Subject: Solar cell tabber-stringer

We make photovoltaic modules and need a machine that solders tinned copper ribbons from the front of each silicon cell to the back of the next. Hand stringing cracks too many cells. Sister plants will take the same machine, 100 a year in all.

The cells are 156 mm square and 0.17 to 0.2 mm thick, with four busbars 39 mm apart. The ribbon is 1.0 x 0.2 mm. A string has 12 cells, 2 mm apart. We need 2,300 cells an hour, with each ribbon within 0.5 mm of its busbar's centre. Joints must reach 220 to 250 °C. Damaged cells must be sorted out before soldering. Finished strings must lie sunny side down after an inspection, with good ones and rejects apart.

Operators should not have to refill a cell supply more than once in 8 minutes, and the soldering station must stay hot meanwhile. Cells go in and strings come out between 800 and 1,200 mm above the floor. Safety distances follow ISO 13855.

The place in the hall is 6.6 m long, 2.4 m wide and 2.8 m high, with the doors shut. The floor takes 5 t. We supply:
- 400 V three-phase with neutral, fused at 50 A, on a cable 26 mm across
- air at 6 bar in a 16 mm tube
- a DN150 fume exhaust and a separate DN100 solvent extraction, both from above

Our flux is a no-clean type in isopropanol. A spill must stay inside the machine, and vapour must not reach the switchgear.

The builder is a special-machine workshop. It has no budget for moulds or press tools made for a single part, and its fitters work with hand tools.

# The design

**What 2,300 cells an hour asks of a joint**

1. *Two tracks.* On one track, 2,300 cells an hour leave 3600/2300 = 1.57 s a cell. Indexing by 158 mm at 400 mm/s takes 0.4 s, and lifting and lowering the lamp head by 50 mm at 250 mm/s takes another 0.4 s. Only 0.77 s would remain for the joint. Two tracks need 3.1 s each. I set 2.8 s, which leaves 2.0 s under the lamps and gives 2 x 3600/2.8 = 2,570 cells an hour. One track would need 2.6 times the lamp power on the same thin cell.

2. *Mirror images.* The tracks lie 570 mm either side of the middle, so each is served from its own long side. Most pieces fit both. The reject bin, blower and string gantry are shared. The gantry has 12 x 2.8/2 = 16.8 s for each string.

**Fitting the line into 6.6 m**

3. *Cells come in from the side.* Spools, soldering belt and outlet belt stand in line. The cell stack and its 610 mm feed conveyor lie inboard of the ribbon path. Ahead of the spools, conveyor and 188 mm cassette would add 0.8 m and bring the length to 6.7 m.

4. *Three bolted bays.* Each bay is a welded frame of 60 x 60 mm tube with a 20 mm steel deck. The largest deck weighs 2.418 x 1.786 x 0.02 x 7850 = 680 kg. A single deck would weigh 1.6 t and be 5.8 m long. Cross rails at most 1,120 mm apart carry the decks. Decks 40 mm thick would take the machine from about 4.1 to 5.7 t.

**Getting four soft ribbons onto a thin cell**

5. *Cell path.* A double-ended picker moves cells from a stack of 200 to the feed belt. A pusher squares each cell and a camera checks it. Bad cells run off the belt into the bin. A bought SCARA robot corrects position and angle as it lays each good cell on the soldering belt.

6. *Ribbon path.* Driven spools feed weighted dancers, a flux bath, a clamp and a comb. The comb's slots are 1.4 mm wide, so a ribbon can stray 0.2 mm either way. Stretching straightens the ribbons. It takes 4 x 1.0 x 0.2 x 80 = 64 N, and the puller's drive is rated 180 N. Its jaw closes with 275 N and grips on two faces, so friction of 64/(2 x 275) = 0.12 is enough. Two pullers take turns, so one can return while the other handles ribbon.

7. *Cutting.* Shearing all four at once takes 0.8 x 180 = 144 N. A 25 mm cylinder gives 295 N at 6 bar. Blades and clamp jaws are hardened O1 tool steel on two pillars, and the blades run with a gap of 0.03 mm.

**Heat without cracks**

8. *Warm up, melt, cool down.* A perforated PTFE glass-cloth belt holds the cells by suction and draws them over three aluminium plates, planned at 120, 150 and 80 °C. A cell has three steps, 8.4 s, before it reaches the lamps. Going from 150 to 240 °C, a 0.2 mm cell takes about 11.3 g x 0.8 x 90 = 0.8 kJ. Four 1 kW lamps give 8 kJ in 2 s, so a tenth must reach it, and more to cover what the belt and the plate beneath draw off.

9. *Sprung fingers.* Ten fingers hold each ribbon down. A finger has a 1 x 1 mm section, is 40 mm long and leans by 32 mm, so it yields 40 x 32²/(3 x 193000/12) = 0.85 mm/N. Bent by 0.5 mm it presses with about 0.6 N. Separate sprung pins would mean 40 small guides in the heat. Here two folded strips of 301 spring steel do the work.

10. *Belt change.* The soldering frame stands only on the inboard side, so the slackened belt can be worked off toward the doors, past the parked outer puller.

**Turning a 1.9 m string**

11. *Turnover bar and gantry.* Lifting a string by hand would bend its joints. A bar with two cups for each cell swings it through 180°, and the gantry takes it from above, tilts it for viewing and lays it in the good or reject tray. Bar, cups and string weigh about 5.7 kg at 135 mm from the axis. That is 7.5 N·m, and the drive is rated 18 N·m.

12. *Open unloading bay.* Doors would have to be opened for every removal, so light curtains guard its three openings. ISO 13855 asks for 2000 mm/s x 0.05 s = 100 mm with a 14 mm resolution. The end curtain stands 128 mm from the gantry's end.

**Isopropanol beside 26 kW**

13. *Separate air paths.* Both 8 L flux tanks stand in one stainless bund of about 23 L, and a folded wall parts them from the drives and breakers. The main isolator is still on their side, with only a sealed terminal cover. Solvent vapour has its own DN100 duct. In a common exhaust it would meet the lamp fumes and the hood fans' motors. Isopropanol flashes at about 12 °C, and the bath heaters, spool motors and dancer switches share its bay. The explosive zone there must be worked out, and all electrical parts in it, the flux pumps too, chosen to suit, before release.

14. *Reloading hot.* Opening a guard door stops drives, robots, lamps and actuator air. Plates, blower and vacuum stay on. A removable screen must keep hands off these hot plates and the lamp head. Its shape has yet to be worked out: the outer puller must pass behind it, no hand may reach round its end, and it must come off for wiping and belt changes.

**How 100 a year are made**

- Frames: sawn S235 tube, mostly 4 mm thick, or 8 mm where screws need thread. The closed 60 mm rails have vent holes for the coating oven.
- Skins, doors, trays and hoods: DC01 sheet, laser-cut, folded and powder-coated. Hinge holes lie close to folds and are drilled afterwards.
- Decks: milled, drilled and tapped on a portal mill.
- Walls, posts and hangers: 6061 plate, cut or milled and anodised, with wide inside radii for ordinary cutters.
- Rollers and axles: turned. Clamp jaws and blades: milled, hardened and ground.
- Beams: sawn aluminium profile.
- Outlet rails: plain flat bar of 80 x 20 mm, sawn, drilled and tapped. Cup bars: flat bar of 100 x 15 mm with a milled pocket, closed by a glued 5 mm cover that takes the cups.
- Bought: robots, motors, cylinders, guides, bearings, belts, cups, lamps, cameras, switchgear, valves and cable chains.

**Order of assembly**

1. Weld and coat the frames with their skins. Fit feet and casters, slide in the decks, then join and level the bays.
2. Build each mechanism on the bench with the leads no hand reaches later. Lower it onto the deck and screw it down, mostly from below.
3. Hang the gantry's carriage, slide in trays, outlet belts and turnovers beneath it, then add its suction bar. Fit blower, backplates and air parts.
4. Lay the cables and tubes with doors and roofs still off.
5. Fit pods, doors and roofs. Test earths and interlocks, then calibrate vision and temperature.

**Check against the brief**

- 2,300 cells an hour: 2,570 by timing, before the stops for reloading and wiping; to be tested.
- Cells, ribbon and 12-cell strings: met; the pitch is 158 mm.
- Ribbon within 0.5 mm: 0.2 mm at the comb; on the cell, to be tested.
- Joint at 220 to 250 °C: to be tested, once the loss into belt and plate is worked out.
- Fewer cracked cells than by hand: not shown; the buyer must give today's rate, and trial strings must be compared with it.
- Damaged cells out before soldering: provided for; detection to be tested.
- Strings inspected, sunny side down and sorted: met, with an operator judging each tilted string by eye.
- Refill interval of 8 minutes: met, 200 x 2.8 s = 9.3 minutes.
- Station hot during a refill: met, the plates stay on; keeping hands off them is missed until the screen is worked out.
- Handling height of 800 to 1,200 mm: met; cassettes ride at 900 mm, trays stand at 1,018 mm and strings run at 1,035 mm.
- ISO 13855: distance met; the 0.05 s stop is to be tested.
- Space of 6.6 x 2.4 x 2.8 m: met, about 5.93 x 2.13 x 2.47 m over knobs, pods and signal towers.
- 5 t: met by estimate, about 4.1 t.
- 50 A supply: met, 26000/(1.73 x 400) = 38 A with balanced phases.
- Air, cable, exhaust and extraction connections: met, with a 16 mm air port, a 26 mm gland and, on the roof, spigots of 149 mm for DN150 and 100 mm for DN100.
- Flux spill: met for leaking tanks, 16 L in a 23 L bund; missed for a leak at the baths or their tubes, which can run past the bund. A drip tray under each bath and a sleeve round its tubes must drain into the bund.
- Vapour away from the switchgear: missed at the main isolator, which relies on its sealed cover; elsewhere to be tested, as a spool wall stands between each bath and the extraction duct. The isolator must move beyond the folded wall, fed by an uncut cable, and each bath needs its own extraction branch.
- No moulds or single-part press tools: met; outlet rails and cup bars are cut from flat bar, as slotted or hollow sections of their size would need extrusion dies if no stock section fits.
- Fitting with hand tools: not shown for the pressed bearings and shrunk spool arbors; how they go on must be worked out.

Weak spots, all still open:
- Empty cassettes go back by hand on the same level, over a door sill at 940 mm. The buyer must say whether that will do or a return belt is needed.
- The gantry's 30 mm rods span 1,690 mm. With an estimated 32 kg at mid-span each sags about 160 x 1690³/(48 x 210000 x 39800) = 2 mm, and 0.7 mm more under its own weight. The lift's servo must be set to the true height at each stop, so that the cups don't press on the cells.
- Ten casters of 450 kg bear 4.5 t, which leaves little reserve on an uneven floor. Stronger casters, and the floor rails over the four that stand away from the posts, must be sized for the few wheels that then carry the machine; this may take more height under the frame.
- Flux must be wiped off fingers, comb and blades every shift. A 6 mm pin through the portal's leg locks each raised blade, which its cylinder could otherwise drive down with 295 N. Four such pins come with the machine, as do a long-handled wiper and heatproof gloves to spare the hands while the screen is off. The lamp head must cool first; whether the plates must too is undecided, and the buyer must be asked if the shifts allow that stop.

The model that follows doesn't yet have the drip trays and sleeves, the moved isolator, the baths' extraction branches, the screen, the stronger casters and their rails, or parts chosen for the explosive zone. All of these hold up its release.

design.py (build123d, millimetres) builds the pieces and their assembly, and ends with product, the parts list, where each made piece names the folder of its shop programs. Its other words: bodies: what moves as one, the first standing still; joins: how the copies of a body hold; joints: a tree, each at 0 in the pose drawn; stops: copies that meet at the end of a range; couples: gears, screws, belts and cables; cables: drawn only; order: each copy with the way it comes from, and how far; show: about six seconds of the product at work; yearly: how many are made in a year; spec: the ratings, loads, sizes and flows of such a product; drives: what moves each axis; tools: tool points with their payload; harnesses: wires and cables with their ends, holds and runs, cut to length. Part 1 of 10:

FILE: design.py
"""Two-track solar cell tabber-stringer: ribbon bay, soldering bay and unloading bay in line along x."""
import math
from collections import defaultdict, namedtuple
from contextlib import contextmanager
from functools import cache
from itertools import count, pairwise

from build123d import *


X, Y, Z = Vector(1, 0, 0), Vector(0, 1, 0), Vector(0, 0, 1)
BOTH = (1, -1)
CUT = Mode.SUBTRACT
BARB, TIGHT = 0.5, 0.08  # of the bought parts that snap in; oversize of those that are pressed in

# ---- The work
CELL, CELL_GAP, STRING_CELLS = 156, 2, 12
PITCH = CELL + CELL_GAP
STRING_GAP = 40  # from one string to the next; the belts halt with its middle under the string shear, which leaves each its end leads
STRETCH = 1.5  # of the half of each ribbon that lies on the front busbars
RIBBONS, RIBBON_W, RIBBON_T = 4, 1, 0.2
RIBBON_YIELD, RIBBON_SHEAR = 80, 180  # N/mm2, soft copper
BUSBARS = [(i - (RIBBONS - 1) / 2) * CELL / RIBBONS for i in range(RIBBONS)]
TRACK_Y, LINE_Z = 570, 1035  # centre line of a track, top of its belts
JAW_Z, JAW_OPEN = LINE_Z + 6, 4  # the pullers' lower jaw, and the gap above it
RIBBON_Z = JAW_Z + JAW_OPEN / 2

# ---- Screws: coarse pitch, clearance hole, cap head, key
Thread = namedtuple("Thread", "pitch clear head key")
METRIC = {3: Thread(0.5, 3.4, 5.5, 2.5), 4: Thread(0.7, 4.5, 7, 3), 5: Thread(0.8, 5.5, 8.5, 4), 6: Thread(1, 6.6, 10, 5),
          8: Thread(1.25, 9, 13, 6), 10: Thread(1.5, 11, 16, 8)}
BUTTON_HEADS = {4: (7.6, 2.2, 2.5), 5: (9.5, 2.75, 3), 6: (10.5, 3.3, 4)}  # across, high, key
SCREW_LENGTHS = (6, 8, 10, 12, 16, 20, 25, 30, 35, 40, 45, 50, 55, 60, 65, 70, 80, 90, 100)
SCREW_STANDARDS = {"Cap screw": "ISO4762 M", "Button screw": "ISO7380 M", "Flat screw": "ISO10642 M", "Set screw": "ISO4026 M", "Tapping screw": "TAPPING "}

# ---- Materials and finishes
STEEL, SHEET, STAINLESS, TOOL_STEEL = "mild steel S235", "steel DC01", "stainless steel 304", "tool steel O1"
ALU, ALU_SHEET, EXTRUSION, ACETAL = "aluminium 6061-T6", "aluminium 5052-H32", "aluminium 6063-T6", "acetal (POM)"
WHITE, SILVER, BRIGHT, BLACK, GREY = "#f1f1ee paint", "aluminium", "stainless steel", "black plastic", "light grey plastic"

# ---- Body
LENGTH, HALF_WIDTH, HEIGHT = 5880, 975, 2050
SKIRT_Z, WAIST = 150, (765, 795)
SKIN_T, SKIN_DEPTH, SEAM, CORNER_R = 1.5, 20, 2, 50
END_CAP, LOWER_END_CAP = 80, 85  # how far they reach along the sides
SKIN_R, PANEL_R, CORNER_GAP = 4, 3, 0.2  # inside radius of the skins' folds, and of other long folds; from each leg to the corner of a pan
CAP_FOLD_Y = HALF_WIDTH - CORNER_R - 5
ROOF_T = FLOOR_T = 2
FRAME_TOP = HEIGHT - ROOF_T
LOWER_SKIN, UPPER_SKIN = (SKIRT_Z, WAIST[0]), (WAIST[1], FRAME_TOP + SKIN_T)
EAVE = 42
ROOF_Y = HALF_WIDTH - EAVE - 1
BAYS = {"Ribbon": (SKIN_DEPTH, 1200), "Solder": (1200, 3620), "Unload": (3620, LENGTH - SKIN_DEPTH)}  # the frames along x
SKINS = {"Ribbon": (0, BAYS["Ribbon"][1]), "Solder": BAYS["Solder"], "Unload": (BAYS["Unload"][0], LENGTH - END_CAP)}

# ---- Frames and decks
TUBE, TUBE_WALL, TUBE_R, VENT_D = 60, 4, 8, 4
TAPPED_WALL, TAPPED_R = 8, 12  # of the posts and rails that screws go into
FRAME_Y = HALF_WIDTH - SKIN_DEPTH
POST_Y, INNER_Y = FRAME_Y - TUBE / 2, FRAME_Y - TUBE
FLOOR_Z = SKIRT_Z + TUBE
RAIL_Z = {"floor": FLOOR_Z - TUBE / 2, "deck": WAIST[1] - TUBE / 2, "roof": FRAME_TOP - TUBE / 2}
DECK_T, DECK_R = 20, 5
DECK_Z = WAIST[1] + DECK_T
DECK_SCREW_Y, ROOF_SCREW_Y, EYE_INSET = 850, 780, 120
BAY_BOLT_Z = (600, 1850)
CROSS_RAILS = {"Ribbon": {}, "Solder": {"floor": [1750, 2550], "deck": [2270, 3050], "roof": [2600]}, "Unload": {"floor": [4200, 5500], "deck": [4740]}}
TRAY_Y, TRAY_H, TRAY_WINDOW, TRAY_PITCH = (755, 915), 60, 70, 100  # cable trays under the decks
TRAY_Z = WAIST[1] - TUBE - TRAY_H
END_POST_X = (SKIN_DEPTH + TUBE / 2, LENGTH - SKIN_DEPTH - TUBE / 2)
PAD_T, FOOT_D, FOOT_THREAD = 20, 80, 20
CASTER_STEP, CASTER_D = 140, 90  # from the first foot of a bay to its caster
END_CASTER_Y = 480
SEAM_FOOT = 41  # from the joint between two bays

# ---- Doors and openings: x from, x to, the door, how many
LOWER_DOOR_Z, UPPER_DOOR_Z = (210, 680), (940, 1735)
LOWER_DOORS = {"Ribbon": [(80, 1120, "Ribbon cabinet door", 2)],
               "Solder": [(1260, 3030, "Wide cabinet door", 2), (3090, 3535, "Narrow cabinet door", 1)],
               "Unload": [(3685, 4710, "Unload cabinet door", 2), (4770, LENGTH - LOWER_END_CAP, "Unload cabinet door", 2)]}
UPPER_DOORS = {"Ribbon": [(100, 1120, "Ribbon guard door", 2)], "Solder": [(1260, 3030, "Wide guard door", 2), (3090, 3535, "Narrow guard door", 1)], "Unload": []}
END_DOOR_Y, END_DOOR_Z = (-290, 290), (210, 720)
DOOR_GAP, DOOR_DEPTH, PIVOT, DOOR_SWING = 3, 18.5, 9, 107
DOOR_WIDTH = {door: (x1 - x0 - DOOR_GAP) / n - DOOR_GAP for row in (*LOWER_DOORS.values(), *UPPER_DOORS.values(), [(*END_DOOR_Y, "End door", 1)]) for x0, x1, door, n in row}
PIN_D, PIN_SHOULDER = 5, 7
STOP_TAB, STOP_TAB_H, CATCH_Z, CATCH_DEPTH, MAGNET_D, MAGNET_X = 56, 32, 20, 16, 12, 15  # one magnet for each leaf
TINTED = "#4a2f16 clear"
PANE_MARGIN, PANE_HEIGHT, PANE_T, PANE_LAP = 76, 605, 4, 20
HANDLE_SPAN, HANDLE_D, HANDLE_OUT, HANDLE_INSET = 240, 16, 55, 38
LATCH, LATCH_HOLE, LATCH_INSET = (58, 105), (42, 88), 58
SIDE_OPENING_X, OPENING_LIP, LIP_TUBE, LIP_WALL, LIP_R = (3700, 5745), 30, (50, 20), 2, 3
END_OPENING_Y, END_OPENING_Z = (-870, 870), (950, 1785)
POST_HOLE_D, POST_HOLE_Z = 8, (1040, 1235, 1430, 1625)
JAMB_HOLE_D, JAMB_HOLE_Z = 6, [middle_z + 24 * i for middle_z in (1105, 1570) for i in (-1, 0, 1)]  # inside, beside the guard doors
SIGHT_HOLE_D, TROUGH_HOLE = 14, (6, 620)  # at the upper bay bolts; across and from the middle
CURTAIN, CURTAIN_RIVET = (20, 830, 16), 5  # light curtains, behind the jambs of the three openings
END_CURTAIN_X = LENGTH - SKIN_DEPTH - 12  # 128 from the gantry and 133 from the belts' nips; ISO 13855 asks 100 for a stop in 0.05 s
STAY_AT, STAY_DROP = (220, 180), 45  # from a door's hinge to the ends of its stay, on skin and door
GRILLE, GRILLE_HOLE, GRILLE_Y, GRILLE_Z, GRILLE_SLATS = 255, 223, 670, 412, 20
SLAT_MARGIN, SLAT_PITCH = 22, 11.3
BULKHEAD_Z, TROUGH_X, TROUGH = 1790, (3840, 5640), (55, 66)
TROUGH_Y = FRAME_Y - LIP_TUBE[1] / 2 - TROUGH[0]
TROUGH_Z, LIGHT_LENGTH = UPPER_DOOR_Z[1] - OPENING_LIP + LIP_TUBE[0] + TROUGH[1] / 2, 720
SCREEN, SCREEN_HOLE, SCREEN_Z = (396, 310), (380, 294), 1450
SCREEN_STOP = (0, -290, SCREEN_Z)  # the stop button beside it
MAINS_Y, AIR_Y, INLET_Z, MAINS_TAIL, LINE_AMPS = -700, 600, 400, 140, 38
AIR_UNIT, AIR_INLET, AIR_OUTLETS = (200, 60, 70), 70, (-55, -85)  # the service unit, and its ports from its middle
KEPT_OUTLETS = (30, 10)  # ahead of its dump valve, for the ejectors
ISOLATOR, ISOLATOR_Z, EARTH_Y = (72, 90, 85), 640, 560

# ---- Button pods: middle, length, width of the well, stop button, push buttons
Pod = namedtuple("Pod", "x length well stop buttons")
POD_SHOULDER = 150
PODS = {"Long": Pod(2115, 720, 720 - 2 * POD_SHOULDER, 150, [-165 + 43 * i for i in range(7)]), "Short": Pod(4705, 610, 610 - 2 * POD_SHOULDER, -75, [-20, 30, 80])}
POD_T, POD_DEPTH, POD_R, POD_FRONT, POD_BACK = 1.2, 90, 60, 71, 111
POD_SLOPE = math.atan2(POD_BACK - POD_FRONT, POD_DEPTH)
BUTTON_HOLE, BUTTON_Y, BUTTON_DEPTH, STOP_DEPTH = 22.3, 50, 42, 45
POD_SCREW_Z, POD_WINDOW = 35, 40

# ---- Signal towers
TOWER_X, TOWER_Y, TOWER_D, TOWER_BASE, TOWER_LENS = 5820, 925, 74, 218, 68
BAYONET = (52, 56, 6)  # neck, lip and depth, by which each unit locks into the one below
TOWER = "signal tower 24 V, three lamp units and buzzer, with clamp nut"

# ---- Bought drives and bearings, at their catalogue sizes
Gearhead = namedtuple("Gearhead", "size pilot shaft reach circle screw")
LARGE_HEAD, SMALL_HEAD, PILOT_H, SHAFT_FLAT = Gearhead(60, 40, 14, 35, 52, 5), Gearhead(42, 26, 10, 26, 34, 4), 3, 1
SERVO_FLANGE, SERVO_FLANGE_T = Gearhead(60, 50, 14, 30, 70, 5), 7  # of a motor of frame 60 without a gearhead
BELT_SERVO, SPOOL_MOTOR, TURNOVER_MOTOR, FEED_MOTOR, TRAVERSE_SERVO = (80, 110), (70, 80), (110, 120), (55, 48), (0, 110)  # lengths of gearhead and motor
AirCylinder = namedtuple("AirCylinder", "bore stroke rod body length nose nose_length tip spring", defaults=[0])  # spring: newtons, if single-acting
PRESS_CYLINDER = AirCylinder(25, 15, 10, 40, 62, 22, 20, 48)
JAW_CYLINDER = AirCylinder(25, 5, 6, 30, 24, 12, 14, 29, 20)  # 275 N on two faces holds three times the pull that stretches the ribbons
ALIGN_CYLINDER = AirCylinder(10, 10, 4, 14, 30, 12, 10, 19, 6)
GANTRY_CYLINDER = AirCylinder(32, 250, 12, 46, 344, 30, 16, 48)
LIFTER = AirCylinder(30, 100, 16, 50, 200, 0, 0, 93)
PICKER = AirCylinder(40, 25, 30, 60, 160, 0, 0, 25)
PISTON, END_WALL = 6, 4
ROD_NUTS = {6: (10, 3.2), 10: (16, 5)}  # thin nuts ISO 4035: across flats, high
ROD_END_D, ROD_END_PITCH, ROD_END_LENGTH = 10, 1.25, 22  # the rod thread of ISO 15552 size 32, which the lifter and the presses have too
Slide = namedtuple("Slide", "stroke end width height table runner")  # end: from the table's middle at either stop to the end of the base
FEED_SLIDE, HEAD_SLIDE, PULLER_SLIDE, TABLE_T = Slide(50, 32, 62, 40, 80, 30), Slide(50, 45, 92, 62, 130, 60), Slide(450, 70, 60, 46, 80, 76), 14
LIFT_SLIDE, LIFT_CAP = Slide(75, 28, 70, 46, 56, 30), 16  # of a puller, and the end plate of its table; its ball guide takes the 10 N m of stretching
LIFT_TOP = LIFT_SLIDE.stroke + LIFT_SLIDE.end + 1 + LIFT_CAP
K5, N7, P7, SHRINK = 0.01, -0.02, -0.03, 0.03  # on the diameter of journals, of seats that grip, and of seats that turn; undersize of bores for bought shafts
Bearing = namedtuple("Bearing", "name bore outside width journal seat")
ROLLER_BEARING, TURNOVER_BEARING, SCREW_BEARING = (Bearing(name, d, outside, width, d + K5, outside + N7)
                                                   for name, d, outside, width in (("6203", 17, 40, 12), ("6004", 20, 42, 12), ("6001", 12, 28, 8)))
PROFILE, PROFILE_SLOT, PROFILE_LIP = 40, 12, 4.5  # slotted aluminium profile, slot 8; the depth of its slots and of their lips
CUP_H, CUP_D, CUP_SPAN = 25, 16, CELL / 2
CUP_STEM, CUP_BARB = 10, 17  # of the cups that take a tube: to the end of the thread, and of the barb
SCREW_COUPLING, TURNOVER_COUPLING, SENSOR_TAIL = (36, 40), (56, 44), 26
KEY, KEY_TOP, KEYWAY_TOP, KEYWAY_LENGTH = (5, 16), 9, 9.3, 20  # parallel key DIN 6885 for a shaft of 14: wide and long; from the axis

# ---- Ribbon supply: y counts from the track's centre line
WALL_X, WALL_Y, WALL_TOP = (135, 1185), (-100, -84), 1580
SPOOL_X, SPOOL_Z, SPOOL_D, SPOOL_WIDTH, ARBOR_D = [260 + 210 * i for i in range(RIBBONS)], 1520, 160, 100, 16
SPOOL_NAMES, WOUND_D = "abcd", 128
DANCER_Z, DANCER_ARM, DANCER_SWING, DANCER_T, DANCER_BACK, DANCER_SLOT = 920, 100, 40, 10, 10, 9
GUIDE_D, GUIDE_WIDTH, GUIDE_STUD, GUIDE_HUB = 46, 140, 8, 12
GROOVE_FLOOR, GROOVE_DEPTH = 4, 3
GROOVE_R = GUIDE_D / 2 - GROOVE_DEPTH
THREADING = ((2, 3), (1, 0), (2, 2), (1, 1))  # for each spool, its groove on the dancer and its busbar: the longest runs fan out to the outer ones
FLUX_X, FLUX_RIM, FLUX_TRAY, FLUX_DEPTH, FLUX_FLOOR = 1110, 995, (140, -2 * WALL_Y[1]), 25, 5
FLUX_BATH, WEIR_DEPTH, DRAIN_X, DRAIN_D = ((-58, 50), GUIDE_WIDTH + 6), 5, 60, 10
FLUX_Z = FLUX_RIM - FLUX_DEPTH
FLUX_ROLLER, EXIT_ROLLER = (FLUX_X - 30, FLUX_RIM + GUIDE_HUB / 2 + 1), (FLUX_X + 28, RIBBON_Z - GROOVE_R)  # the first takes the ribbons 8 under the flux
TURN_ROLLER = (FLUX_ROLLER[0] - 2 * GROOVE_R, 1340)

# ---- Clamp, comb and shears: z counts from the top of the anvil
COMB_X, SHEAR_X = 1880, 1915
CLAMP_X = SHEAR_X - PITCH  # its step comes to lie between two cells
STRING_SHEAR_X, STRING_SHEAR_Z = 3640, LINE_Z - 1
PORTAL_T, PORTAL_WIDTH, PORTAL_TOP, PORTAL_WINDOW, PORTAL_SILL = 30, 240, 95, (-16, 65), 14
TOOL_T, TOOL_WIDTH, TOOL_EDGE, PILLAR_Y, PILLAR_D, PILLAR_LENGTH = 24, 192, 162, 88, 8, 120
RAM_Z, RAM_PLAY, SHEAR_LAP, SHEAR_GAP, DIE_STEP = (27, 57), 0.03, 2, 0.03, 0.3
PILLAR_SEAT = PILLAR_D + N7
RAM_BUSH, CLAMP_PLAY, GREASE_HOLE = 10, 0.1, 4  # the blades run on bushes; the clamp, which keeps no gap, in grease
COMB_T, COMB_SLOT = 12, (1.4, 6)
LOCK_PIN, LOCK_X = 6, -8  # goes through a leg of a shear's portal, beside the pillar and under the raised blade

# ---- Ribbon pullers, one each side of the belt
PULLER_X, PULLER_Y, PULLER_THRUST = 1955, 155, 180
PULLERS = (("inner puller", -1, 0), ("outer puller", 1, PULLER_SLIDE.stroke))  # side of the belt, and how far each stands from the shear
PULLER_ARM_T, PULLER_ARM_TOP, PULLER_TAIL, JAW_WINDOW, JAW_TOP = 16, 40, 20, (144, 22), 18
JAW_LEAF, JAW_LEAF_T = (10, 63), 3.2
RISER_T, RISER_H, RISER_WIDTH = 12, 150, 50

# ---- Cell feed. Conveyor: first roller, distance between the rollers, top of the belt, top of the sides, which roller is driven
Conveyor = namedtuple("Conveyor", "start span top side driven")
FEED_Y, STACK_X = 250, 1370
CASSETTE_CONVEYOR, FEED_CONVEYOR = Conveyor((STACK_X, 120), 720, 900, 910, 0), Conveyor((1590, FEED_Y), 560, 985, 992, 560)
SMALL_HALF, SMALL_SIDE, SMALL_END, SMALL_ROLLER, SMALL_JOURNAL, SMALL_BELT, BED_T = 95, 10, 25, 30, 10, 1, 10
CASSETTE_BELT_Y, CASSETTE_BELT_WIDTH, FEED_BELT_WIDTH = 70, 25, 140
CROWN, CROWN_WIDTH = 0.2, FEED_BELT_WIDTH / 2
CASSETTE, CASSETTE_H = 2 * SMALL_HALF - 2, 88
STACK_H, LIFTER_PAD, LIFTER_RAISED, KNIFE_OFFSET = 40, (90, ROD_END_LENGTH + 2), 55, 56
LIFTER_MOTOR = (40, 100)  # across and long
STACK_AT, CASSETTE_EYE = FEED_Y - CASSETTE_CONVEYOR.start[1], 55  # along the cassette conveyor
BED_LAND, CASSETTE_STOP = SMALL_BELT - 0.2, 4  # above the floors of its grooves
PICKER_REACH, PLATE_T = 150, 6  # a cell's corners sweep a radius of 241, short of the machine's middle, the camera column and the clamp
PICKER_CUPS = (PICKER_REACH - CUP_SPAN / 2, PICKER_REACH + CUP_SPAN / 2)
PICKER_Z = FEED_CONVEYOR.top + 0.5 + CUP_H + PICKER.stroke
CAMERA_X, PICK_X, PLACE_X, BIN_X, BIN = 1902, 2065, 2300, 2272, (170, 90)
ALIGN_Z, PUSHER_T, BACK_LIGHT = FEED_CONVEYOR.top + 9, 10, (170, 6)
CAMERA_COLUMN, CAMERA_Z, CAMERA_BRACKET, CAMERA_BRACKET_T, LENS = (1810, 395), 1420, (224, 90), 4, (32, 85)
CAMERA_POST, RING_LIGHT_D = (60, 40), 130

ROBOT_AT, ROBOT_Z, ROBOT_ARMS = (2440, 230), 1080, (225, 175)
ROBOT_BASE, ROBOT_HOLES, ROBOT_LEVELS = 150, 120, (170, 215, 340)  # tops of base, first arm and second arm
ROBOT_RANGES, QUILL_Z, QUILL_D, QUILL_RANGE, TOOL_FLANGE = (132, 141), 90, 16, (-140, 10), 20
GRIPPER_REACH = 45  # three cups, each between two busbars
GRIPPER_CUPS = [polar(GRIPPER_REACH, angle) for angle in range(0, 360, 120)]

# ---- Soldering belt and outlet belt: rollers between plates at y = +-BELT_HALF
ROLLER_D, BELT_HALF, BELT_WIDTH, END_PLATE_T = 88, 95, 184, 15
GREEN = "#1f6b4c rubber"
TAKE_UP, JACK_SCREW, NOSE_FLAT = 6, 6, 1  # how far the idler moves each way; the flat under its screws' heads
IDLER_SHOULDER = BELT_HALF - 2 - ROLLER_BEARING.width
SOLDER_X, SOLDER_SPAN, SOLDER_BELT_T = PLACE_X + 3 * PITCH, 1520, 0.5
SOLDER_BELT_X = (SOLDER_X - SOLDER_SPAN / 2, SOLDER_X + SOLDER_SPAN / 2)
SOLDER_AXIS_Z = LINE_Z - SOLDER_BELT_T - ROLLER_D / 2
HEATING_PLATE, HEATER_X, HEATER_D, INSULATOR_T = (3 * PITCH - 2, 186, 25), 118, 10, 6
CARTRIDGE_X = [SOLDER_X + 3 * PITCH * i + s * HEATER_X for i in (-1, 0, 1) for s in BOTH]
SUCTION_BOX, SUCTION_ROWS, SOLDER_FRAME_T, FRAME_BOSS, CHEEK_H = (9 * PITCH, 40), BUSBARS, 15, 36, 60  # the rows hold the ribbons' tails as well as the cells
FRAME_WINDOW, FRAME_WINDOW_PITCH = (90, 500), 470
BOX_TOP = ROLLER_D / 2 - HEATING_PLATE[2] - INSULATOR_T
NIPPLE_X = 60  # from the middle of the suction box
HOLD_X, HOLD_D, HOLD_CORE, HOLD_TYRE = [PLACE_X + PITCH * (1 + i / 2) for i in range(3)], 30, 16, 8  # from the pullers' reach to the lamps, two on each cell
HOLD_Z = LINE_Z + RIBBON_T + HOLD_D / 2 - SOLDER_AXIS_Z

# ---- Lamp head: z counts from the belt, y from the track's centre line
LAMP_BOX, LAMP_BOX_Z, HEAD_PLATE_T = (220, 230), (23, 107), 10
HEAT_BREAK_T = 8
HEAD_Z = LAMP_BOX_Z[1] + HEAT_BREAK_T
HEAD_COLUMN, HEAD_COLUMN_Y, HEAD_COLUMN_TOP = 100, (-290, -260), 305
HEAD_BACK_Y = HEAD_COLUMN_Y[1] + HEAD_SLIDE.height
HEAD_BRACKET, HEAD_BRACKET_T, HEAD_BRACKET_R = (186, 165, HEAD_SLIDE.table - HEAD_PLATE_T), 5, 7  # width, reach, height
HEAD_SCREW_Z, HEAD_SETTING = HEAD_SLIDE.table / 2 + 20, 3  # above the head plate; how far the head is set up or down
LAMP_X, LAMP_Z, LAMP_CAP = (-75, -25, 25, 75), 55, 6
FINGERS, FINGER_PITCH, FINGER_T, FINGER_LEAN = 10, 16, 1, 32  # on each ribbon
FINGER_Z, FINGER_BRIDGE, FINGER_BEND = (0.1, 25, 44), 20, 4
FUME_STUB, FUME_PORT, FUME_Z = (25, 40), 16, 80  # the port lets the blower draw 30 m3/h through the head
CUT_OUT_Y, CUT_OUT_H = 50, 24
HEAD_VENT, HEAD_VENT_Y = (130, 14), 85  # over the lamps' ends

# ---- Fume hoods and exhaust
HOOD_AT, HOOD_Z, HOOD_T, DUCT = (2900, 435), 1500, 1.5, 80
HOOD_PROFILE = ((150, 0), (150, 18), (80, 82), (80, 150))  # half width, height
DUCT_WALL = 2  # of ducts and spigots
PLENUM_X, PLENUM_WIDTH, PLENUM_DEPTH = (2680, 2960), 1000, 110
EXHAUST_D, EXHAUST_H = 149, 80  # takes a DN150 duct
HOSE_X, HOSE_BORE, HOSE_CUFF, SPIGOT_H = 2750, 70, 30, 40
HOOD_FAN, FAN_SPACER = (150, 80, 124), 42  # size, depth, hole pattern; the free depth above its blades, where the air gathers into the duct
GUARD_WIRE, GUARD_PITCH = 2, 8  # of the fans' finger guards
BLOWER_DROP, BLOWER_X, BLOWER_INLET_Y = 190, (-90, 260), 60

# ---- Outlet conveyors
OUTLET_X, OUTLET_BELT_T = (3718, 5715), 2
OUTLET_AXIS_Z = LINE_Z - OUTLET_BELT_T - ROLLER_D / 2
OUTLET_RAIL, RAIL_SCREW_Z, RAIL_INSET = (20, 80), 20, 50
OUTLET_BED_T = (ROLLER_D - OUTLET_RAIL[1]) / 2
END_PLATE_SCREWS, END_PLATE_LENGTH = (65, 120), 138
LEG_X, LEG_WIDTH, LEG_T, LEG_H, LEG_SETTING = (4030, 5315), 60, 4, OUTLET_AXIS_Z - DECK_Z + 26, 14
SHELF_X, SHELF_DEPTH, SHELF_BRACKET_X, SHELF_BRACKET_T = (4085, 5255), 200, (4125, 4670, 5215), 4
GUSSET, GUSSET_X = (22, 36, 26), 15  # depth at its tip and its root, width of its leg; from the screws
END_SENSOR_X, STATION_X, STATION_STOP = 85, 5460, 56  # past the last roller; the button box behind the rear conveyor

# ---- Turnover bars and string trays
STRING_X = 4660  # middle of a finished string
CELL_X = [(i - (STRING_CELLS - 1) / 2) * PITCH for i in range(STRING_CELLS)]
TURNOVER_Y, TURNOVER_Z, TURNOVER_POST, TURNOVER_SHAFT = 435, 1050, (16, 60), 24
TURNOVER_POST_X, TURNOVER_MOTOR_X, TURNOVER_ARM_X, TURNOVER_ARM_T = (4400, 5085), 5160, (4440, 4880), 15
CUP_BAR, CUP_BAR_WALL, CUP_BAR_R = (1790, 100, 20), 5, 8  # with its cover on; the radius is its pocket's
CUP_BAR_Y, CUP_BAR_TOP = TURNOVER_Y - TRACK_Y, TURNOVER_Z - LINE_Z - 0.5 - CUP_H  # from the turnover's axis
STAND_X, STAND_WIDTH, STAND_TOP, STAND_FOOT, TRAY_DEPTH = (3675, 5645), 420, 1018, 25, 32

# ---- Gantry: x counts from the middle of the carriage or of the suction bar, y from the bar
GANTRY_X, GANTRY_Y, BAR_LENGTH, BAR_Z, TILT_Z, TILT_SHAFT, TILT_PLAY = 4690, 450, 1980, 1247, 1150, 16, 0.06
TILT_WALL, TILT_STUB, TILT_SOCKET_DEPTH = 2.5, 12, 16  # its reamed ends grip the stubs of actuator and swivel
TILT_SOCKET = TILT_STUB - SHRINK
HANGER_X, HANGER_T, CROSS_ARM_T, CROSS_ARM_DROP = (-945, 0, 945), 14, 16, 33
CARRIAGE_LENGTH, CARRIAGE_Y, CARRIAGE_Z = 960, (-60, 130), (1528, 1748)  # front and rear uprights; lower and upper beam
ROD_X, ROD_D, ROD_END, ROD_HANGER = (CARRIAGE_LENGTH - PROFILE) / 2, 30, 860, (60, 30)
SADDLE_T, BUSHING = 8, (78, 72, 30)  # width, length, centre height
CARRIAGE_TOP = CARRIAGE_Z[1] + PROFILE / 2
ROD_Z = CARRIAGE_TOP + SADDLE_T + BUSHING[2]
GUIDE_PLATE_T, GUIDE_BLOCK_Z, GUIDE_HEIGHT, GUIDE_RAIL, FIN = 10, 1482, 28, 15, (120, 16, 450)
LIFT_X, LIFT_DOWN, LIFT_PLATE_T, ROD_JOINT_H = 75, 72, 10, 83
LIFT_MOTOR, LIFT_MOTOR_Y, LIFT_BELT_CASE = (40, 120), 50, 30  # across and long; behind the top of the cylinder
SCREW_X, SCREW_Y, SCREW_MOTOR_Y, SCREW_LEAD, SCREW_HANGER_T = -100, (-700, 590), 663, 20, 16  # y from the machine's middle
CABLE_DUCT_X, EJECTOR_X = 185, -300
LIMIT_Z = 25  # the limit sensors look along the screw at the nut housing

# ---- Electrics and air. Units on the rails: width, height, depth
BACKPLATE_X, BACKPLATE_Y, BACKPLATE_H, BACKPLATE_T, BACKPLATE_FOLD = (1400, 2900), 640, 420, 2.5, 40
DIN_RAIL_V, DIN_RAIL_LENGTH, BACKPLATE_SCREW_Y = 230, 1440, BACKPLATE_Y - 22
BREAKER_POLES, SINK_PITCH = 14, 14
SWITCHGEAR = {"Breaker row": (18 * BREAKER_POLES, 85, 72), "Contactor": (55, 115, 125), "Lamp controller": (70, 140, 150), "Heater relay": (90, 110, 125),
              "Power supply": (160, 125, 130), "Safety relay": (90, 100, 115), "Controller": (260, 100, 80), "Terminal row": (160, 60, 48),
              "Servo drive": (228, 190, 175), "Stepper drive": (170, 150, 120), "Computer": (200, 170, 90), "Board carrier": (160, 80, 14), "Field terminals": (160, 50, 45)}
BOARD, BOARD_Z = (156, 72, 1.6), 10
INPUTS = [["DANCER_A", "DANCER_B", "DANCER_C", "DANCER_D"], ["CASSETTE", "STACK_TOP", "STRING_END", "TRAVERSE_LIMIT"], ["FLUX_LEVEL", "BUTTON_1", "BUTTON_2", "BUTTON_3"],
          ["BUTTON_4", "BUTTON_5", "BUTTON_6", "BUTTON_7"], ["BUTTON_8", "BUTTON_9", "BUTTON_10", "SPARE"]]  # terminal blocks along the board's upper edge
TOWER_SIGNALS = ["GREEN", "AMBER", "RED", "BUZZER"]
OUTPUTS = ["FLUX_HEATER", "FLUX_PUMP", "BACK_LIGHT", "RING_LIGHT", *TOWER_SIGNALS]  # along its lower edge
TERMINAL_Y, TERMINAL_PITCH, GROUP_PITCH, OUTPUT_PITCH, OUTPUT_X, SUPPLY_X = 29, 3.5, 27, 14, -35, -69
SHARED_ROWS = {-1: ["Terminal row", "Contactor", "Contactor", "Breaker row", "Safety relay"], 1: ["Power supply", "Computer", "Controller"]}  # from the left, by side
TRACK_ROW, UNIT_GAP = ["Heater relay", "Lamp controller", "Servo drive", "Stepper drive", "Board carrier"], 8  # from the right
VALVES, VALVE_PITCH, VALVE_ISLAND, VALVE_BASE = 20, 15, (350, 100, 68), 28
ROBOT_CONTROLLER, ROBOT_CONTROLLER_H, FLUX_TANK_H = (380, 350), 180, 300
VALVES_AT, ROBOT_CONTROLLER_AT, FLUX_TANK_AT = (3305, 130), (4200, 560), (850, 600)
BUND = (240, 1420, 70)
FLUX_CAP_Z, BUND_STUD = FLOOR_Z + FLOOR_T + SKIN_T + FLUX_TANK_H, Vector(FLUX_TANK_AT[0] + BUND[0] / 2, BUND[1] / 2 - 30, FLOOR_Z + 45)
VAPOUR_X, VAPOUR_D, VAPOUR_PORT = 900, 100, 40  # takes a DN100 hose of the works' solvent extraction
VAPOUR_Z = FLOOR_Z + FLOOR_T + BUND[2]
PARTITION_H = WAIST[1] - TUBE - FLOOR_Z

# ---- Bought parts: the sizes at which screws, cables and tubes meet them
ROBOT_FOOT, ROBOT_TAIL, ROBOT_HUMP = 13, 115, 50
MODULE_SERVO, CAMERA_H, PYROMETER_H, FITTING_H, TILT_ACTUATOR, TILT_OVERHANG = 130, 58, 28, 14, 108, 15
SCREEN_DEPTH, DIN_RAIL_DEPTH, EJECTOR_LENGTH, CORNER_WALL, CORNER_SCREW = 55, 7.5, 110, 5, 26
STATION_Y, STATION_Z, SHAFT_GAP, SET_SCREW_INSET = 30, (-30, 48), 8, 11  # the button box; between two shafts in a coupling; from a side plate to a roller's set screw

# ---- Screw patterns: how far each screw of a pair stands from the middle; apart from the outlet's legs and the rod joint
# Of the four holes in a bought flange, and of the row in a rail or slide, two take screws
SPREAD = {"flux tray": FLUX_TRAY[0] / 2 - 6, "comb": 18, "clamp portal": 22, "feed slide": 23, "ribbon portal": PORTAL_WIDTH / 2 - 17, "string portal": 60,
          "riser": 18, "lift slide": 18, "lifter": 19, "picker arm": 17, "picker": 20, "camera": 25, "camera column": 18, "pedestal": 55, "gripper": 16,
          "heating plate": 80, "head bracket": 34, "reflector": 90, "head column": 32, "blower": 50,
          "outlet bed": BELT_HALF - 14, "leg": 17, "button box": 100, "cup bar": 25, "turnover post": 19, "tray stand": 800,
          "ejector": 42, "bushing": 29, "saddle": 40, "nut housing": 44, "ball nut": 23.5, "guide block": 13, "cylinder plate": 65, "lift cylinder": 32.5 / 2,
          "tilt actuator": 13, "shaft hanger": 20, "rod hanger": 13, "screw hanger": 10, "rod joint": 38, "light curtain": 300, "isolator": ISOLATOR[0] / 2 + 8,
          "heater box": 80, "wiring duct": 600, "floor duct": 450, "field terminals": 60}
# Rows of screws: their places along the piece
WALL_SCREWS = (WALL_X[0] + 40, (WALL_X[0] + WALL_X[1]) / 2 - 30, WALL_X[1] - 80)
SOLDER_FRAME_SCREWS = (50, SOLDER_SPAN / 2 - 60, SOLDER_SPAN - 50)
BED_SCREW_INSET, SIDE_SCREW_INSETS, OUTLET_BED_INSET, GUIDE_RAIL_INSET, RISER_SCREW_X = 50, (35, 100), 250, 45, -28
HEAD_SLIDE_SCREWS, TONGUE_SCREWS, FIN_SCREWS, AIR_UNIT_SCREWS = (-20, 70), (-45, -10), (8, 24), (35, 150)
TONGUE_T, FIN_FOOT_T, NUT_FOOT_T, ARM_SEAT_T, HANGER_HEAD_T = 5, 12, 12, 12, 8  # what they pass through

# ---- Ribbons and door stays: diameter, finish, bend radius
Strand = namedtuple("Strand", "d finish bend")
RIBBON, STAY = Strand(1, "tin", 0), Strand(3, BRIGHT, 12)

# ---- The ways of cables and tubes. Each kind has its lane: y in the long trays, x from the middle of a cross tray, height on a roof strip, place in a post
Lane = namedtuple("Lane", "y across z shift")
AIR_LANE, SIGNAL_LANE, MAINS_LANE, MOTOR_LANE = Lane(784, 41, 1924, -9), Lane(815, 9, 1968, 8), Lane(847, -18, 1946, -6), Lane(878, -43, 1946, 1)
TRAY_SLOTS, CROSS_SLOTS, TIE_SLOT, TIE_HOLE = (769, 799, 832, 863, 896), (-31, -5, 23), (10, 4), 4  # a tie goes down on both sides of its lane
CROSS_TRAYS, CROSS_TRAY_WIDTH, TRAY_LIP = {"feed": 1705, "robot": 2137, "lamps": 2580, "valves": 3390}, 130, 25  # between the rows of deck screws
LANE_Z, HOP_Z, TIE_SPAN, SLUNG = TRAY_Z + 13, TRAY_Z + 58, 300, 40  # in a tray, and over its other lanes; from tie to tie at most; room for the tubes under it
SLUNG_RUNGS = {"Ribbon": (1, 4, 7), "Solder": (0, 3, 6, 9, 11, 15, 18), "cross": (12, 10, 8)}  # to which those tubes are tied, clear of the posts between the doors
STRIP_X, STRIP_Y, STRIP, STRIP_SLOTS = {"Ribbon": 610, "Solder": 2500, "Unload": 5260}, 940, (1040, 82, 2), (1913, 1935, 1957, 1979)  # tie strips under the roof rails
POST_IN_Z, POST_OUT_Z, MULLION_OUT_Z, POST_BEND = 1946, 540, 890, 16  # cables from the roof run down inside end posts and mullions, near their far walls
MULLION_X = (UPPER_DOORS["Solder"][0][1] + UPPER_DOORS["Solder"][1][0]) / 2
LARGE_BUSH, SMALL_BUSH, MOUNT, PEG = 40, 32, (12, 16, 4.5), (5, 7)  # holes of the snap bushes; a tie mount; the peg of mounts, ducts and chains
GROMMETS = {4: 25, 6: 25, 8: 32, 10: 32, 12: 32, 14: 45, 17: 45, 25: 45, 30: 45}  # split grommets: the bore, and the hole through which the plugs pass first
WALL_TIES_Z, SPOOL_TRUNK_X, SENSOR_TRUNK_Z = (1395, 1280, 1000), 595, 880  # on the back of a spool wall, round its windows
LEAD_HOLE, LEAD_Z, CARTRIDGE_HEAD, SPINDLE_BOSS = 8, DECK_Z + 18, 16, (12, 52)  # a cartridge's lead runs down inside the soldering frame, clear of the puller, and along its foot
TUBES_Z = DECK_Z + VALVE_ISLAND[2] + 70  # where the tubes gather over a valve island
FEED_PORT_X, FUME_INLET_Y, FAN_LEAD = -49, 105, (64, -45)  # in the floor of the flux tray; on the blower; from the middle of a hood

# ---- Ducts, boxes and energy chains
DUCT_X, DUCT_Z, DUCT_DEPTH, DUCT_SLOT, DUCT_PITCH, FLOOR_DUCT = (1420, 2880), (220, 280), 100, 8, 20, (120, 70)  # under the rails, and across the floor
Way = namedtuple("Way", "y z crossing")  # in the wiring ducts, and from the middle of the floor duct
POWER_WAY, CONTROL_WAY = Way(700, 236, -30), Way(666, 262, 30)
FIELD_X, FIELD_Z, STUD_X, STUD_FLANGE = {"inputs": 2192, "safety": 2010}, 590, 720, 2  # terminals and earth stud above the rail
HEATER_BOX, LAMP_TERMINALS, LAMP_TERMINALS_AT = (200, 140, 68), (50, 84, 36), (58, 20)
Chain = namedtuple("Chain", "width height radius spare ties")  # spare: the straight that is left at each end of the travel; ties: from its fixed and its moving end to the strain relief
PULLER_CHAIN, GANTRY_CHAIN, CHAIN_WALL, CHAIN_PEG = Chain(22, 20, 32, 35, (60, 16)), Chain(48, 26, 70, 40, (20, 20)), 2.5, 8
PULLER_CHAIN_X, PULLER_CHAIN_Y, CHAIN_PLATE_T = -15, 47, 6  # its moving end, from the middle of a puller's carriage
GANTRY_CHAIN_X, GANTRY_CHAIN_Y, CHAIN_ARM_X, CHAIN_ARM_T, CHAIN_ARM_SCREWS = 262, 140, 210, 3, (-55, -36)  # the same from the gantry's carriage
LOOP_TRAY, LOOP_TRAY_Z = (205, (-820, 800), 16), 1860  # the gantry's chain rolls in it
LOOP_TRAY_X = GANTRY_X + ROD_X - TUBE / 2
CHAIN_ARM_TOP = LOOP_TRAY_Z + SKIN_T + 2 * GANTRY_CHAIN.radius
LIFT_SOCKET = (34, 220)  # the angled socket of the lift's motor, from the cylinder's axis and foot

# ---- Plugs and terminals: how far from the mouth the cable starts; the socket's outside, height and bore
Plug = namedtuple("Plug", "reach outside height bore", defaults=[0, 0, 0])
PLUGS = {"M8": Plug(30, 10, 5, 7), "M12 power": Plug(46, 17, 8, 11), "M12": Plug(40, 15, 8, 11), "M17": Plug(52, 21, 10, 15), "M23": Plug(64, 28, 12, 20),
         "RJ45": Plug(22), "C13": Plug(44), "pluggable": Plug(10), "IDC": Plug(4.5), "ring": Plug(11), "spade": Plug(12), "ferrule": Plug(5), "screw": Plug(2),
         "fitting": Plug(0), "lead": Plug(0), "strip": Plug(0), "open": Plug(0)}
FITTING_WALL, FITTING_OUT = 2, 8  # of the push-in fittings that come on cylinders and valves
FLUSH, SUNK, GLAND = (0, 0, 0), (0, 0, PLUGS["M8"].bore), (9, 6, 0)  # in place of a standing socket: a port or thread that the unit has anyway, a sunk M8, a small gland
FACE_TERMINALS = {"Stepper drive": (8, 1), "Servo drive": (6, 2), "Controller": (10, 1), "Computer": (3, 1), "Power supply": (6, 1), "Terminal row": (12, 1),
                  "Field terminals": (13, 1)}  # columns and tiers, for the cables from the trays
UNDER_TERMINALS = {"Terminal row": 3, "Contactor": 1, "Breaker row": BREAKER_POLES, "Safety relay": 10, "Power supply": 5, "Computer": 2, "Controller": 9,
                   "Stepper drive": 4, "Servo drive": 5, "Lamp controller": 3, "Heater relay": 2}  # columns, for the wires from the ducts
MAINS_PITCH, FEEDER_PITCH = 7.5, 12

# ---- Cables and tubes: kind, diameter, bend radius, and each core as "pin at the load, signal, colour"
Cable = namedtuple("Cable", "kind d bend cores", defaults=[""])
STEPPER_CABLE = Cable("4x0.75 screened cable", 6.9, 38, "1 A+ brown, 2 A- white, 3 B+ blue, 4 B- black")
TURNOVER_CABLE = Cable("8x0.75 screened hybrid cable, twisted pairs", 9, 50, "1 A+ brown, 2 A- white, 3 B+ blue, 4 B- black, 5 brake+ red, 6 brake- grey, 7 data+ pink, 8 data- violet")
SERVO_CABLE = Cable("8x0.75 screened hybrid chain cable, twisted pairs, 600 V", 9, 50, "1 U black, 2 V brown, 3 W grey, 4 PE green-yellow, 5 brake+ red, 6 brake- orange, 7 data+ white, 8 data- blue")
ROBOT_CABLE = Cable("screened robot cable for four motors, encoders and brake", 13, 72)
ARM_CABLE = Cable("torsion robot cable for three motors, encoders and brake", 8, 60)
SENSOR_CABLE = Cable("3x0.25 cable", 4.3, 16, "1 +24V brown, 4 * black, 3 GND blue")
SWITCH_CABLE = Cable("4x0.14 chain cable", 3.9, 16, "1 +24V brown, 2 out white, 3 GND blue, 4 home black")
EJECTOR_CABLE = Cable("5x0.14 chain cable", 4.3, 16, "1 +24V brown, 2 release white, 3 GND blue, 4 held black, 5 suck grey")
LOAD_CABLE = Cable("2x0.5 cable", 5, 18, "1 +24V brown, 3 * blue")
SUPPLY_CABLE = Cable("2x0.5 cable", 5, 18, "1 +24V brown, 3 GND blue")
SCREEN_SUPPLY = SUPPLY_CABLE._replace(cores="1 +24V brown, 2 GND blue")
STOP_CABLE = Cable("4x0.34 cable", 5.2, 18, "1 test1 brown, 2 in1 white, 3 test2 blue, 4 in2 black")
CATCH_CABLE = Cable("4x0.25 cable", 4.7, 17, STOP_CABLE.cores)
CURTAIN_CABLE = Cable("4x0.25 cable", 4.7, 17, "1 +24V brown, 2 OSSD1 white, 3 GND blue, 4 OSSD2 black")
INTERLOCK_CABLE = Cable("8x0.25 cable", 6.3, 23, "1 shut white, 2 +24V brown, 3 lock green, 4 in2 yellow, 5 OSSD1 grey, 6 OSSD2 pink, 7 GND blue, 8 in1 red")
ROBOT_STOP_CABLE = Cable("8x0.25 cable", 6.3, 23, "1 stop1a white, 2 stop1b brown, 3 stop2a green, 4 stop2b yellow, 5 guard1a grey, 6 guard1b pink, 7 guard2a blue, 8 guard2b red")
STATION_CABLE = Cable("8x0.25 cable", 6.3, 23, "1 test1 white, 2 +24V brown, 3 in1 green, 4 test2 yellow, 5 in2 grey, 6 button1 pink, 7 button2 blue, 8 button3 red")
DUMP_CABLE = Cable("5x0.34 cable", 5.6, 20, "1 +24V brown, 2 coil1 white, 3 GND blue, 4 pressure black, 5 coil2 grey")
TOWER_CABLE = Cable("5x0.5 cable", 6.2, 22, "1 +24V brown, 2 GREEN white, 3 AMBER blue, 4 RED black, 5 BUZZER grey")
CUT_OUT_CABLE = Cable("2x0.5 silicone flex cable", 5, 20, "1 test brown, 2 in blue")
PYROMETER_CABLE = Cable("2x0.25 screened PTFE flex cable, twisted pair", 4.6, 26, "1 loop+ brown, 3 loop- blue")
COUPLE_CABLE = Cable("12x0.22 screened thermocouple cable, type K, twisted pairs", 7.7, 43, ", ".join(f"{2 * i + 1} TC{i + 1}+ green, {2 * i + 2} TC{i + 1}- white" for i in range(6)))
ETHERNET = Cable("screened Cat5e cable", 5.8, 32)
BOARD_CABLE, BOARD_TAIL = Cable("round-jacketed 40x0.08 cable", 9, 34), Cable("ribbon 40-way", 1, 5)  # where its jacket ends it opens out flat
SAFETY_LINK = Cable("18x0.5 cable", 10.2, 36, ", ".join(f"{i + 1} {signal} black" for i, signal in enumerate(
    ["+24V", "GND", "lock", "dump1", "dump2", "pressure", *[f"{circuit}{k}" for circuit in ("test", "stop", "guard", "curtain", "endcurtain", "robot") for k in (1, 2)]])))
SAFE_STOP_CABLE = Cable("4x0.34 cable", 5.2, 18, "1 STO1 brown, 2 STO2 white, 3 GND blue, 4 off black")
STATUS_CABLE = Cable("4x0.34 cable", 5.2, 18, "1 stopped brown, 2 guarded white, 3 clear blue, 4 unlock black")
SETPOINT_CABLE = Cable("2x0.25 screened cable, twisted pair", 4.6, 26, "1 set+ brown, 2 set- blue")
ZONE_CABLE = Cable("4x0.34 cable", 5.2, 18, "1 zone1 brown, 2 zone2 white, 3 GND blue, 4 zone3 black")
FEEDER = Cable("5x16 rubber cable, 750 V", 26, 92, "1 L1 brown, 2 L2 black, 3 L3 grey, 4 N blue, 5 PE green-yellow")
LAMP_CABLE = Cable("3x4 silicone flex cable", 10.1, 42, "1 L brown, 2 N blue, 3 PE green-yellow")
HEATER_CABLE = Cable("7x1.5 cable", 10.2, 36, "1 L1 black, 2 N1 blue, 3 L2 brown, 4 N2 blue, 5 L3 grey, 6 N3 blue, 7 PE green-yellow")
CARTRIDGE_LEAD = Cable("5x0.75 PTFE cable with thermocouple pair", 5.5, 22, "1 L brown, 2 N blue, 3 PE green-yellow, 4 TC+ green, 5 TC- white")
FAN_CABLE = Cable("3x0.75 cable", 5.7, 20, "1 L brown, 2 N blue, 3 PE green-yellow")
ROBOT_MAINS = Cable("3x1.5 cable", 7.1, 25, FAN_CABLE.cores)
BLOWER_CABLE = Cable("4x1.5 cable", 8, 28, "1 U brown, 2 V black, 3 W grey, 4 PE green-yellow")
TUBE_4, TUBE_6, TUBE_8, TUBE_12 = Cable("black PU hose 4x2.5", 4, 15), Cable("black PU hose 6x4", 6, 22), Cable("black PU hose 8x5.5", 8, 28), Cable("blue PU hose 12x8", 12, 42)
FLUX_TUBE, RETURN_TUBE = Cable("white PE hose 6x4", 6, 30), Cable("white PE hose 10x8", DRAIN_D, 45)
SUCTION_HOSE, SUCTION_BORE = Cable("grey silicone spiral hose 25 with push-on cuffs", 31, 105), 25
WIRE_D = {0.34: 1.6, 0.5: 1.9, 0.75: 2.3, 1.5: 3, 2.5: 3.7, 4: 4.2, 6: 4.8, 16: 7.3}  # single wires, by their mm2
COMMON_NETS, CORE_COLOURS = ("+24V", "GND", "N", "PE"), ("white", "green", "yellow", "grey", "pink", "blue", "red")


# ---- Features that many pieces share. A span is (from, to), or one size about the middle.
def ends(span):
    return tuple(sorted(span)) if isinstance(span, tuple) else (-span / 2, span / 2)


def grown(span, by):
    low, high = ends(span)
    return low - by, high + by


def middle(span):
    return sum(ends(span)) / 2


def extent(span):
    low, high = ends(span)
    return high - low

def four(u, v):
    """The corners of a pattern u by v."""
    return [(i * u / 2, j * v / 2) for i in BOTH for j in BOTH]


def across(axis, at):
    """The sketch plane square to an axis; its coordinates are the other two, in the order x, y, z."""
    return {"x": Plane.YZ.offset(at), "y": Plane.XZ.offset(-at), "z": Plane.XY.offset(at)}[axis]


def pull(sketch, span, axis, mode):
    extrude(sketch.sketch, amount=extent(span), dir={"x": X, "y": Y, "z": Z}[axis], mode=mode)


def block(x, y, z, mode=Mode.ADD):
    with Locations((middle(x), middle(y), middle(z))):
        Box(extent(x), extent(y), extent(z), mode=mode)


def rod(d, span, at=((0, 0),), axis="z", mode=Mode.ADD):
    with BuildSketch(across(axis, ends(span)[0])) as sketch:
        with Locations(*at):
            Circle(d / 2)
    pull(sketch, span, axis, mode)


def bore(d, span, at=((0, 0),), axis="z"):
    rod(d, span, at, axis, CUT)


def hexagon(flats, span, mode=Mode.ADD):
    with BuildSketch(across("z", ends(span)[0])) as sketch:
        RegularPolygon(flats / 2, 6, major_radius=False)
    pull(sketch, span, "z", mode)


def prism(corners, span, axis="z", mode=Mode.ADD):
    """An outline of (u, v) or (u, v, radius), extruded."""
    with BuildSketch(across(axis, ends(span)[0])) as sketch:
        with BuildLine():
            Polyline(*[c[:2] for c in corners], close=True)
        make_face()
        for u, v, radius in (c for c in corners if len(c) == 3):
            fillet(sketch.vertices().sort_by_distance((u, v, 0))[0], radius)
    pull(sketch, span, axis, mode)


def slab(u, v, span, radius, axis="z", mode=Mode.ADD):
    """A rectangle with round corners, extruded; a slot if the radius is half its width."""
    with BuildSketch(across(axis, ends(span)[0])) as sketch:
        with Locations((middle(u), middle(v))):
            if 2 * radius < round(min(extent(u), extent(v)), 6):
                RectangleRounded(extent(u), extent(v), radius)
            else:
                SlotOverall(max(extent(u), extent(v)), 2 * radius, rotation=90 * (extent(v) > extent(u)))
    pull(sketch, span, axis, mode)


def turned(profile, mode=Mode.ADD):
    """A profile of (radius, z), revolved about z."""
    with BuildSketch(Plane.XZ) as sketch:
        with BuildLine():
            Polyline(*profile, close=True)
        make_face()
    revolve(sketch.sketch, Axis.Z, mode=mode)


def box_tube(width, height, wall, span, radius):
    slab(width, height, span, radius)
    slab(width - 2 * wall, height - 2 * wall, span, radius - wall, mode=CUT)


def flange(at, out, up, width, height, t=SKIN_T, r=None, relieved=False, ears=0):
    """A square bend of inside radius r, or else t, with its leg. at: the middle of the sharp outside corner; the sheet runs out to it and folds up.
    ears: how far the leg reaches past each end of the bend."""
    outer = (r or t) + t
    if relieved:
        half = [(0, width / 2 + t), (-outer - t, width / 2 + t), (-outer - t, width / 2), (-outer, width / 2)]
        with BuildSketch(Plane(at, x_dir=out, z_dir=up)) as relief:
            Polygon(*half, *[(u, -v) for u, v in reversed(half)], align=None)
        extrude(relief.sketch, amount=t, dir=up, mode=CUT)
    square = Plane(at, x_dir=out, z_dir=out.cross(up))
    with BuildSketch(square) as section:
        with BuildLine():
            Polyline((0, outer), (0, height), (-t, height), (-t, outer))
            Line((-outer, t), (-outer, 0))
            for radius in (outer - t, outer):
                CenterArc((-outer, outer), radius, -90, 90)
        make_face()
    extrude(section.sketch, amount=width / 2, both=True)
    if ears:
        with BuildSketch(square) as leg:
            Polygon((0, outer), (0, height), (-t, height), (-t, outer), align=None)
        extrude(leg.sketch, amount=width / 2 + ears, both=True)


def pan(u, v, depth, t=SKIN_T, r=None, folded_ends=2):
    """A sheet with its outer face on z = 0 and its edges folded to z = depth: both sides, and the first or both ends."""
    up, r = Z if depth > 0 else -Z, r or t
    left, right = grown(u, -r - t)
    right = right if folded_ends == 2 else ends(u)[1]
    block((left, right), grown(v, -r - t), (0, t * up.Z))
    for s, edge in zip((-1, 1), ends(u)[:folded_ends]):
        flange((edge, middle(v), 0), s * X, up, extent(v) - 2 * (r + t), abs(depth), t, r, ears=r - CORNER_GAP)
    for s, edge in zip((-1, 1), ends(v)):
        flange(((left + right) / 2, edge, 0), s * Y, up, right - left, abs(depth), t, r, ears=r - CORNER_GAP)


def screw_holes(name):
    """Drills, taps and sinks what HOLES lists for a piece. Under each thread the core hole runs two pitches on."""
    patterns = defaultdict(list)
    for hole in HOLES[name]:
        patterns[hole.kind, hole.d, hole.depth, hole.pitch].append(Plane(hole.at, z_dir=hole.along))
    upright = (Align.CENTER, Align.CENTER, Align.MIN)
    for (kind, d, depth, pitch), mouths in patterns.items():
        with Locations(*mouths):
            if kind == "countersink":
                Cone(d / 2, d / 2 - depth, depth, align=upright, mode=CUT)
            else:
                Cylinder(d / 2, depth, align=upright, mode=CUT)
            if kind == "tap":
                Cylinder((d - pitch) / 2, depth + 2 * pitch, align=upright, mode=CUT)


def sockets(name):
    """The sockets, push-in fittings and glands that SOCKETS lists for a bought unit."""
    upright = (Align.CENTER, Align.CENTER, Align.MIN)
    for at, out, outside, height, inside in SOCKETS[name]:
        face = Plane(at, z_dir=out)
        if height:
            with Locations(face.offset(-1)):
                Cylinder(outside / 2, height + 1, align=upright)
        if inside:
            with Locations(face.offset(height - 4)):
                Cylinder(inside / 2, 4, align=upright, mode=CUT)


def setting_slots(places, z, travel, span):
    """Upright slots for M6, through y."""
    r = METRIC[6].clear / 2
    for x in places:
        slab(grown((x, x), r), grown((z, z), r + travel), span, r, "y", CUT)


def made(material, finish, **more):
    return {"material": material, "finish": finish, **more}


def bought(name, finish, grams=None, **more):
    return {"bought": name, "finish": finish, **({"grams": grams} if grams else {}), **more}


def stud(d, pitch, start, end):
    """An outside thread on a piece's z axis."""
    return [{"male": True, "d": d, "pitch": pitch, "from": [0, 0, start], "to": [0, 0, end]}]


# ---- Screws
def shank(d, length):
    tip = min(0.12 * d, 0.6)
    return [(0, -length), (d / 2 - tip, -length), (d / 2, tip - length)]


def make_cap_screw(d, length):
    head, key = METRIC[d].head / 2, METRIC[d].key
    with BuildPart() as piece:
        turned([*shank(d, length), (d / 2, 0), (head, 0), (head, 0.9 * d), (0.9 * head, d), (0, d)])
        hexagon(key, (0.45 * d, d), CUT)
    return piece.part


def make_button_screw(d, length):
    head, high, key = BUTTON_HEADS[d]
    with BuildPart() as piece:
        with BuildSketch(Plane.XZ):
            with BuildLine():
                Polyline((0.62 * key, high), (0, high), *shank(d, length), (d / 2, 0), (head / 2, 0), (head / 2, 0.15 * high))
                RadiusArc((0.62 * key, high), (head / 2, 0.15 * high), 0.6 * head)
            make_face()
        revolve(axis=Axis.Z)
        hexagon(key, (0.4 * high, high), CUT)
    return piece.part


def make_flat_screw(d, length):
    with BuildPart() as piece:
        turned([*shank(d, length), (d / 2, -0.62 * d), (1.12 * d, 0), (0, 0)])
        hexagon(BUTTON_HEADS[d][2], (-0.44 * d, 0), CUT)
    return piece.part


def make_set_screw(d, length):
    with BuildPart() as piece:
        turned([*shank(d, length), (d / 2, 0), (0, 0)])
        hexagon(d / 2, (-d / 2, 0), CUT)
    return piece.part


def make_tapping_screw(d, length):
    with BuildPart() as piece:
        turned([(0, -length), (0.1 * d, -length), (d / 2, d - length), (d / 2, 0), (0.95 * d, 0), (0.95 * d, 0.45 * d), (0.6 * d, 0.72 * d), (0, 0.72 * d)])
    return piece.part


# ---- Frames
def frame_tube(length):
    box_tube(TUBE, TUBE, TUBE_WALL, length, TUBE_R)


def rail_tube(length, wall=TUBE_WALL, radius=TUBE_R):
    """Welded shut at both ends, so it has a vent."""
    box_tube(TUBE, TUBE, wall, length, radius)
    bore(VENT_D, (TUBE / 2 - wall, TUBE / 2), axis="y")


def make_frame_post():
    # Through which the bay is bolted to the soldering bay
    with BuildPart() as piece:
        frame_tube((0, FRAME_TOP - SKIRT_Z))
        screw_holes("Frame post")
    return piece.part


def make_tapped_post():
    # Post of the soldering bay
    with BuildPart() as piece:
        box_tube(TUBE, TUBE, TAPPED_WALL, (0, FRAME_TOP - SKIRT_Z), TAPPED_R)
        screw_holes("Tapped post")
    return piece.part


def make_end_post():
    # Cables from the roof run down inside it; the row of holes in its inner face is spare
    with BuildPart() as piece:
        frame_tube((0, FRAME_TOP - SKIRT_Z))
        screw_holes("End post")
    return piece.part
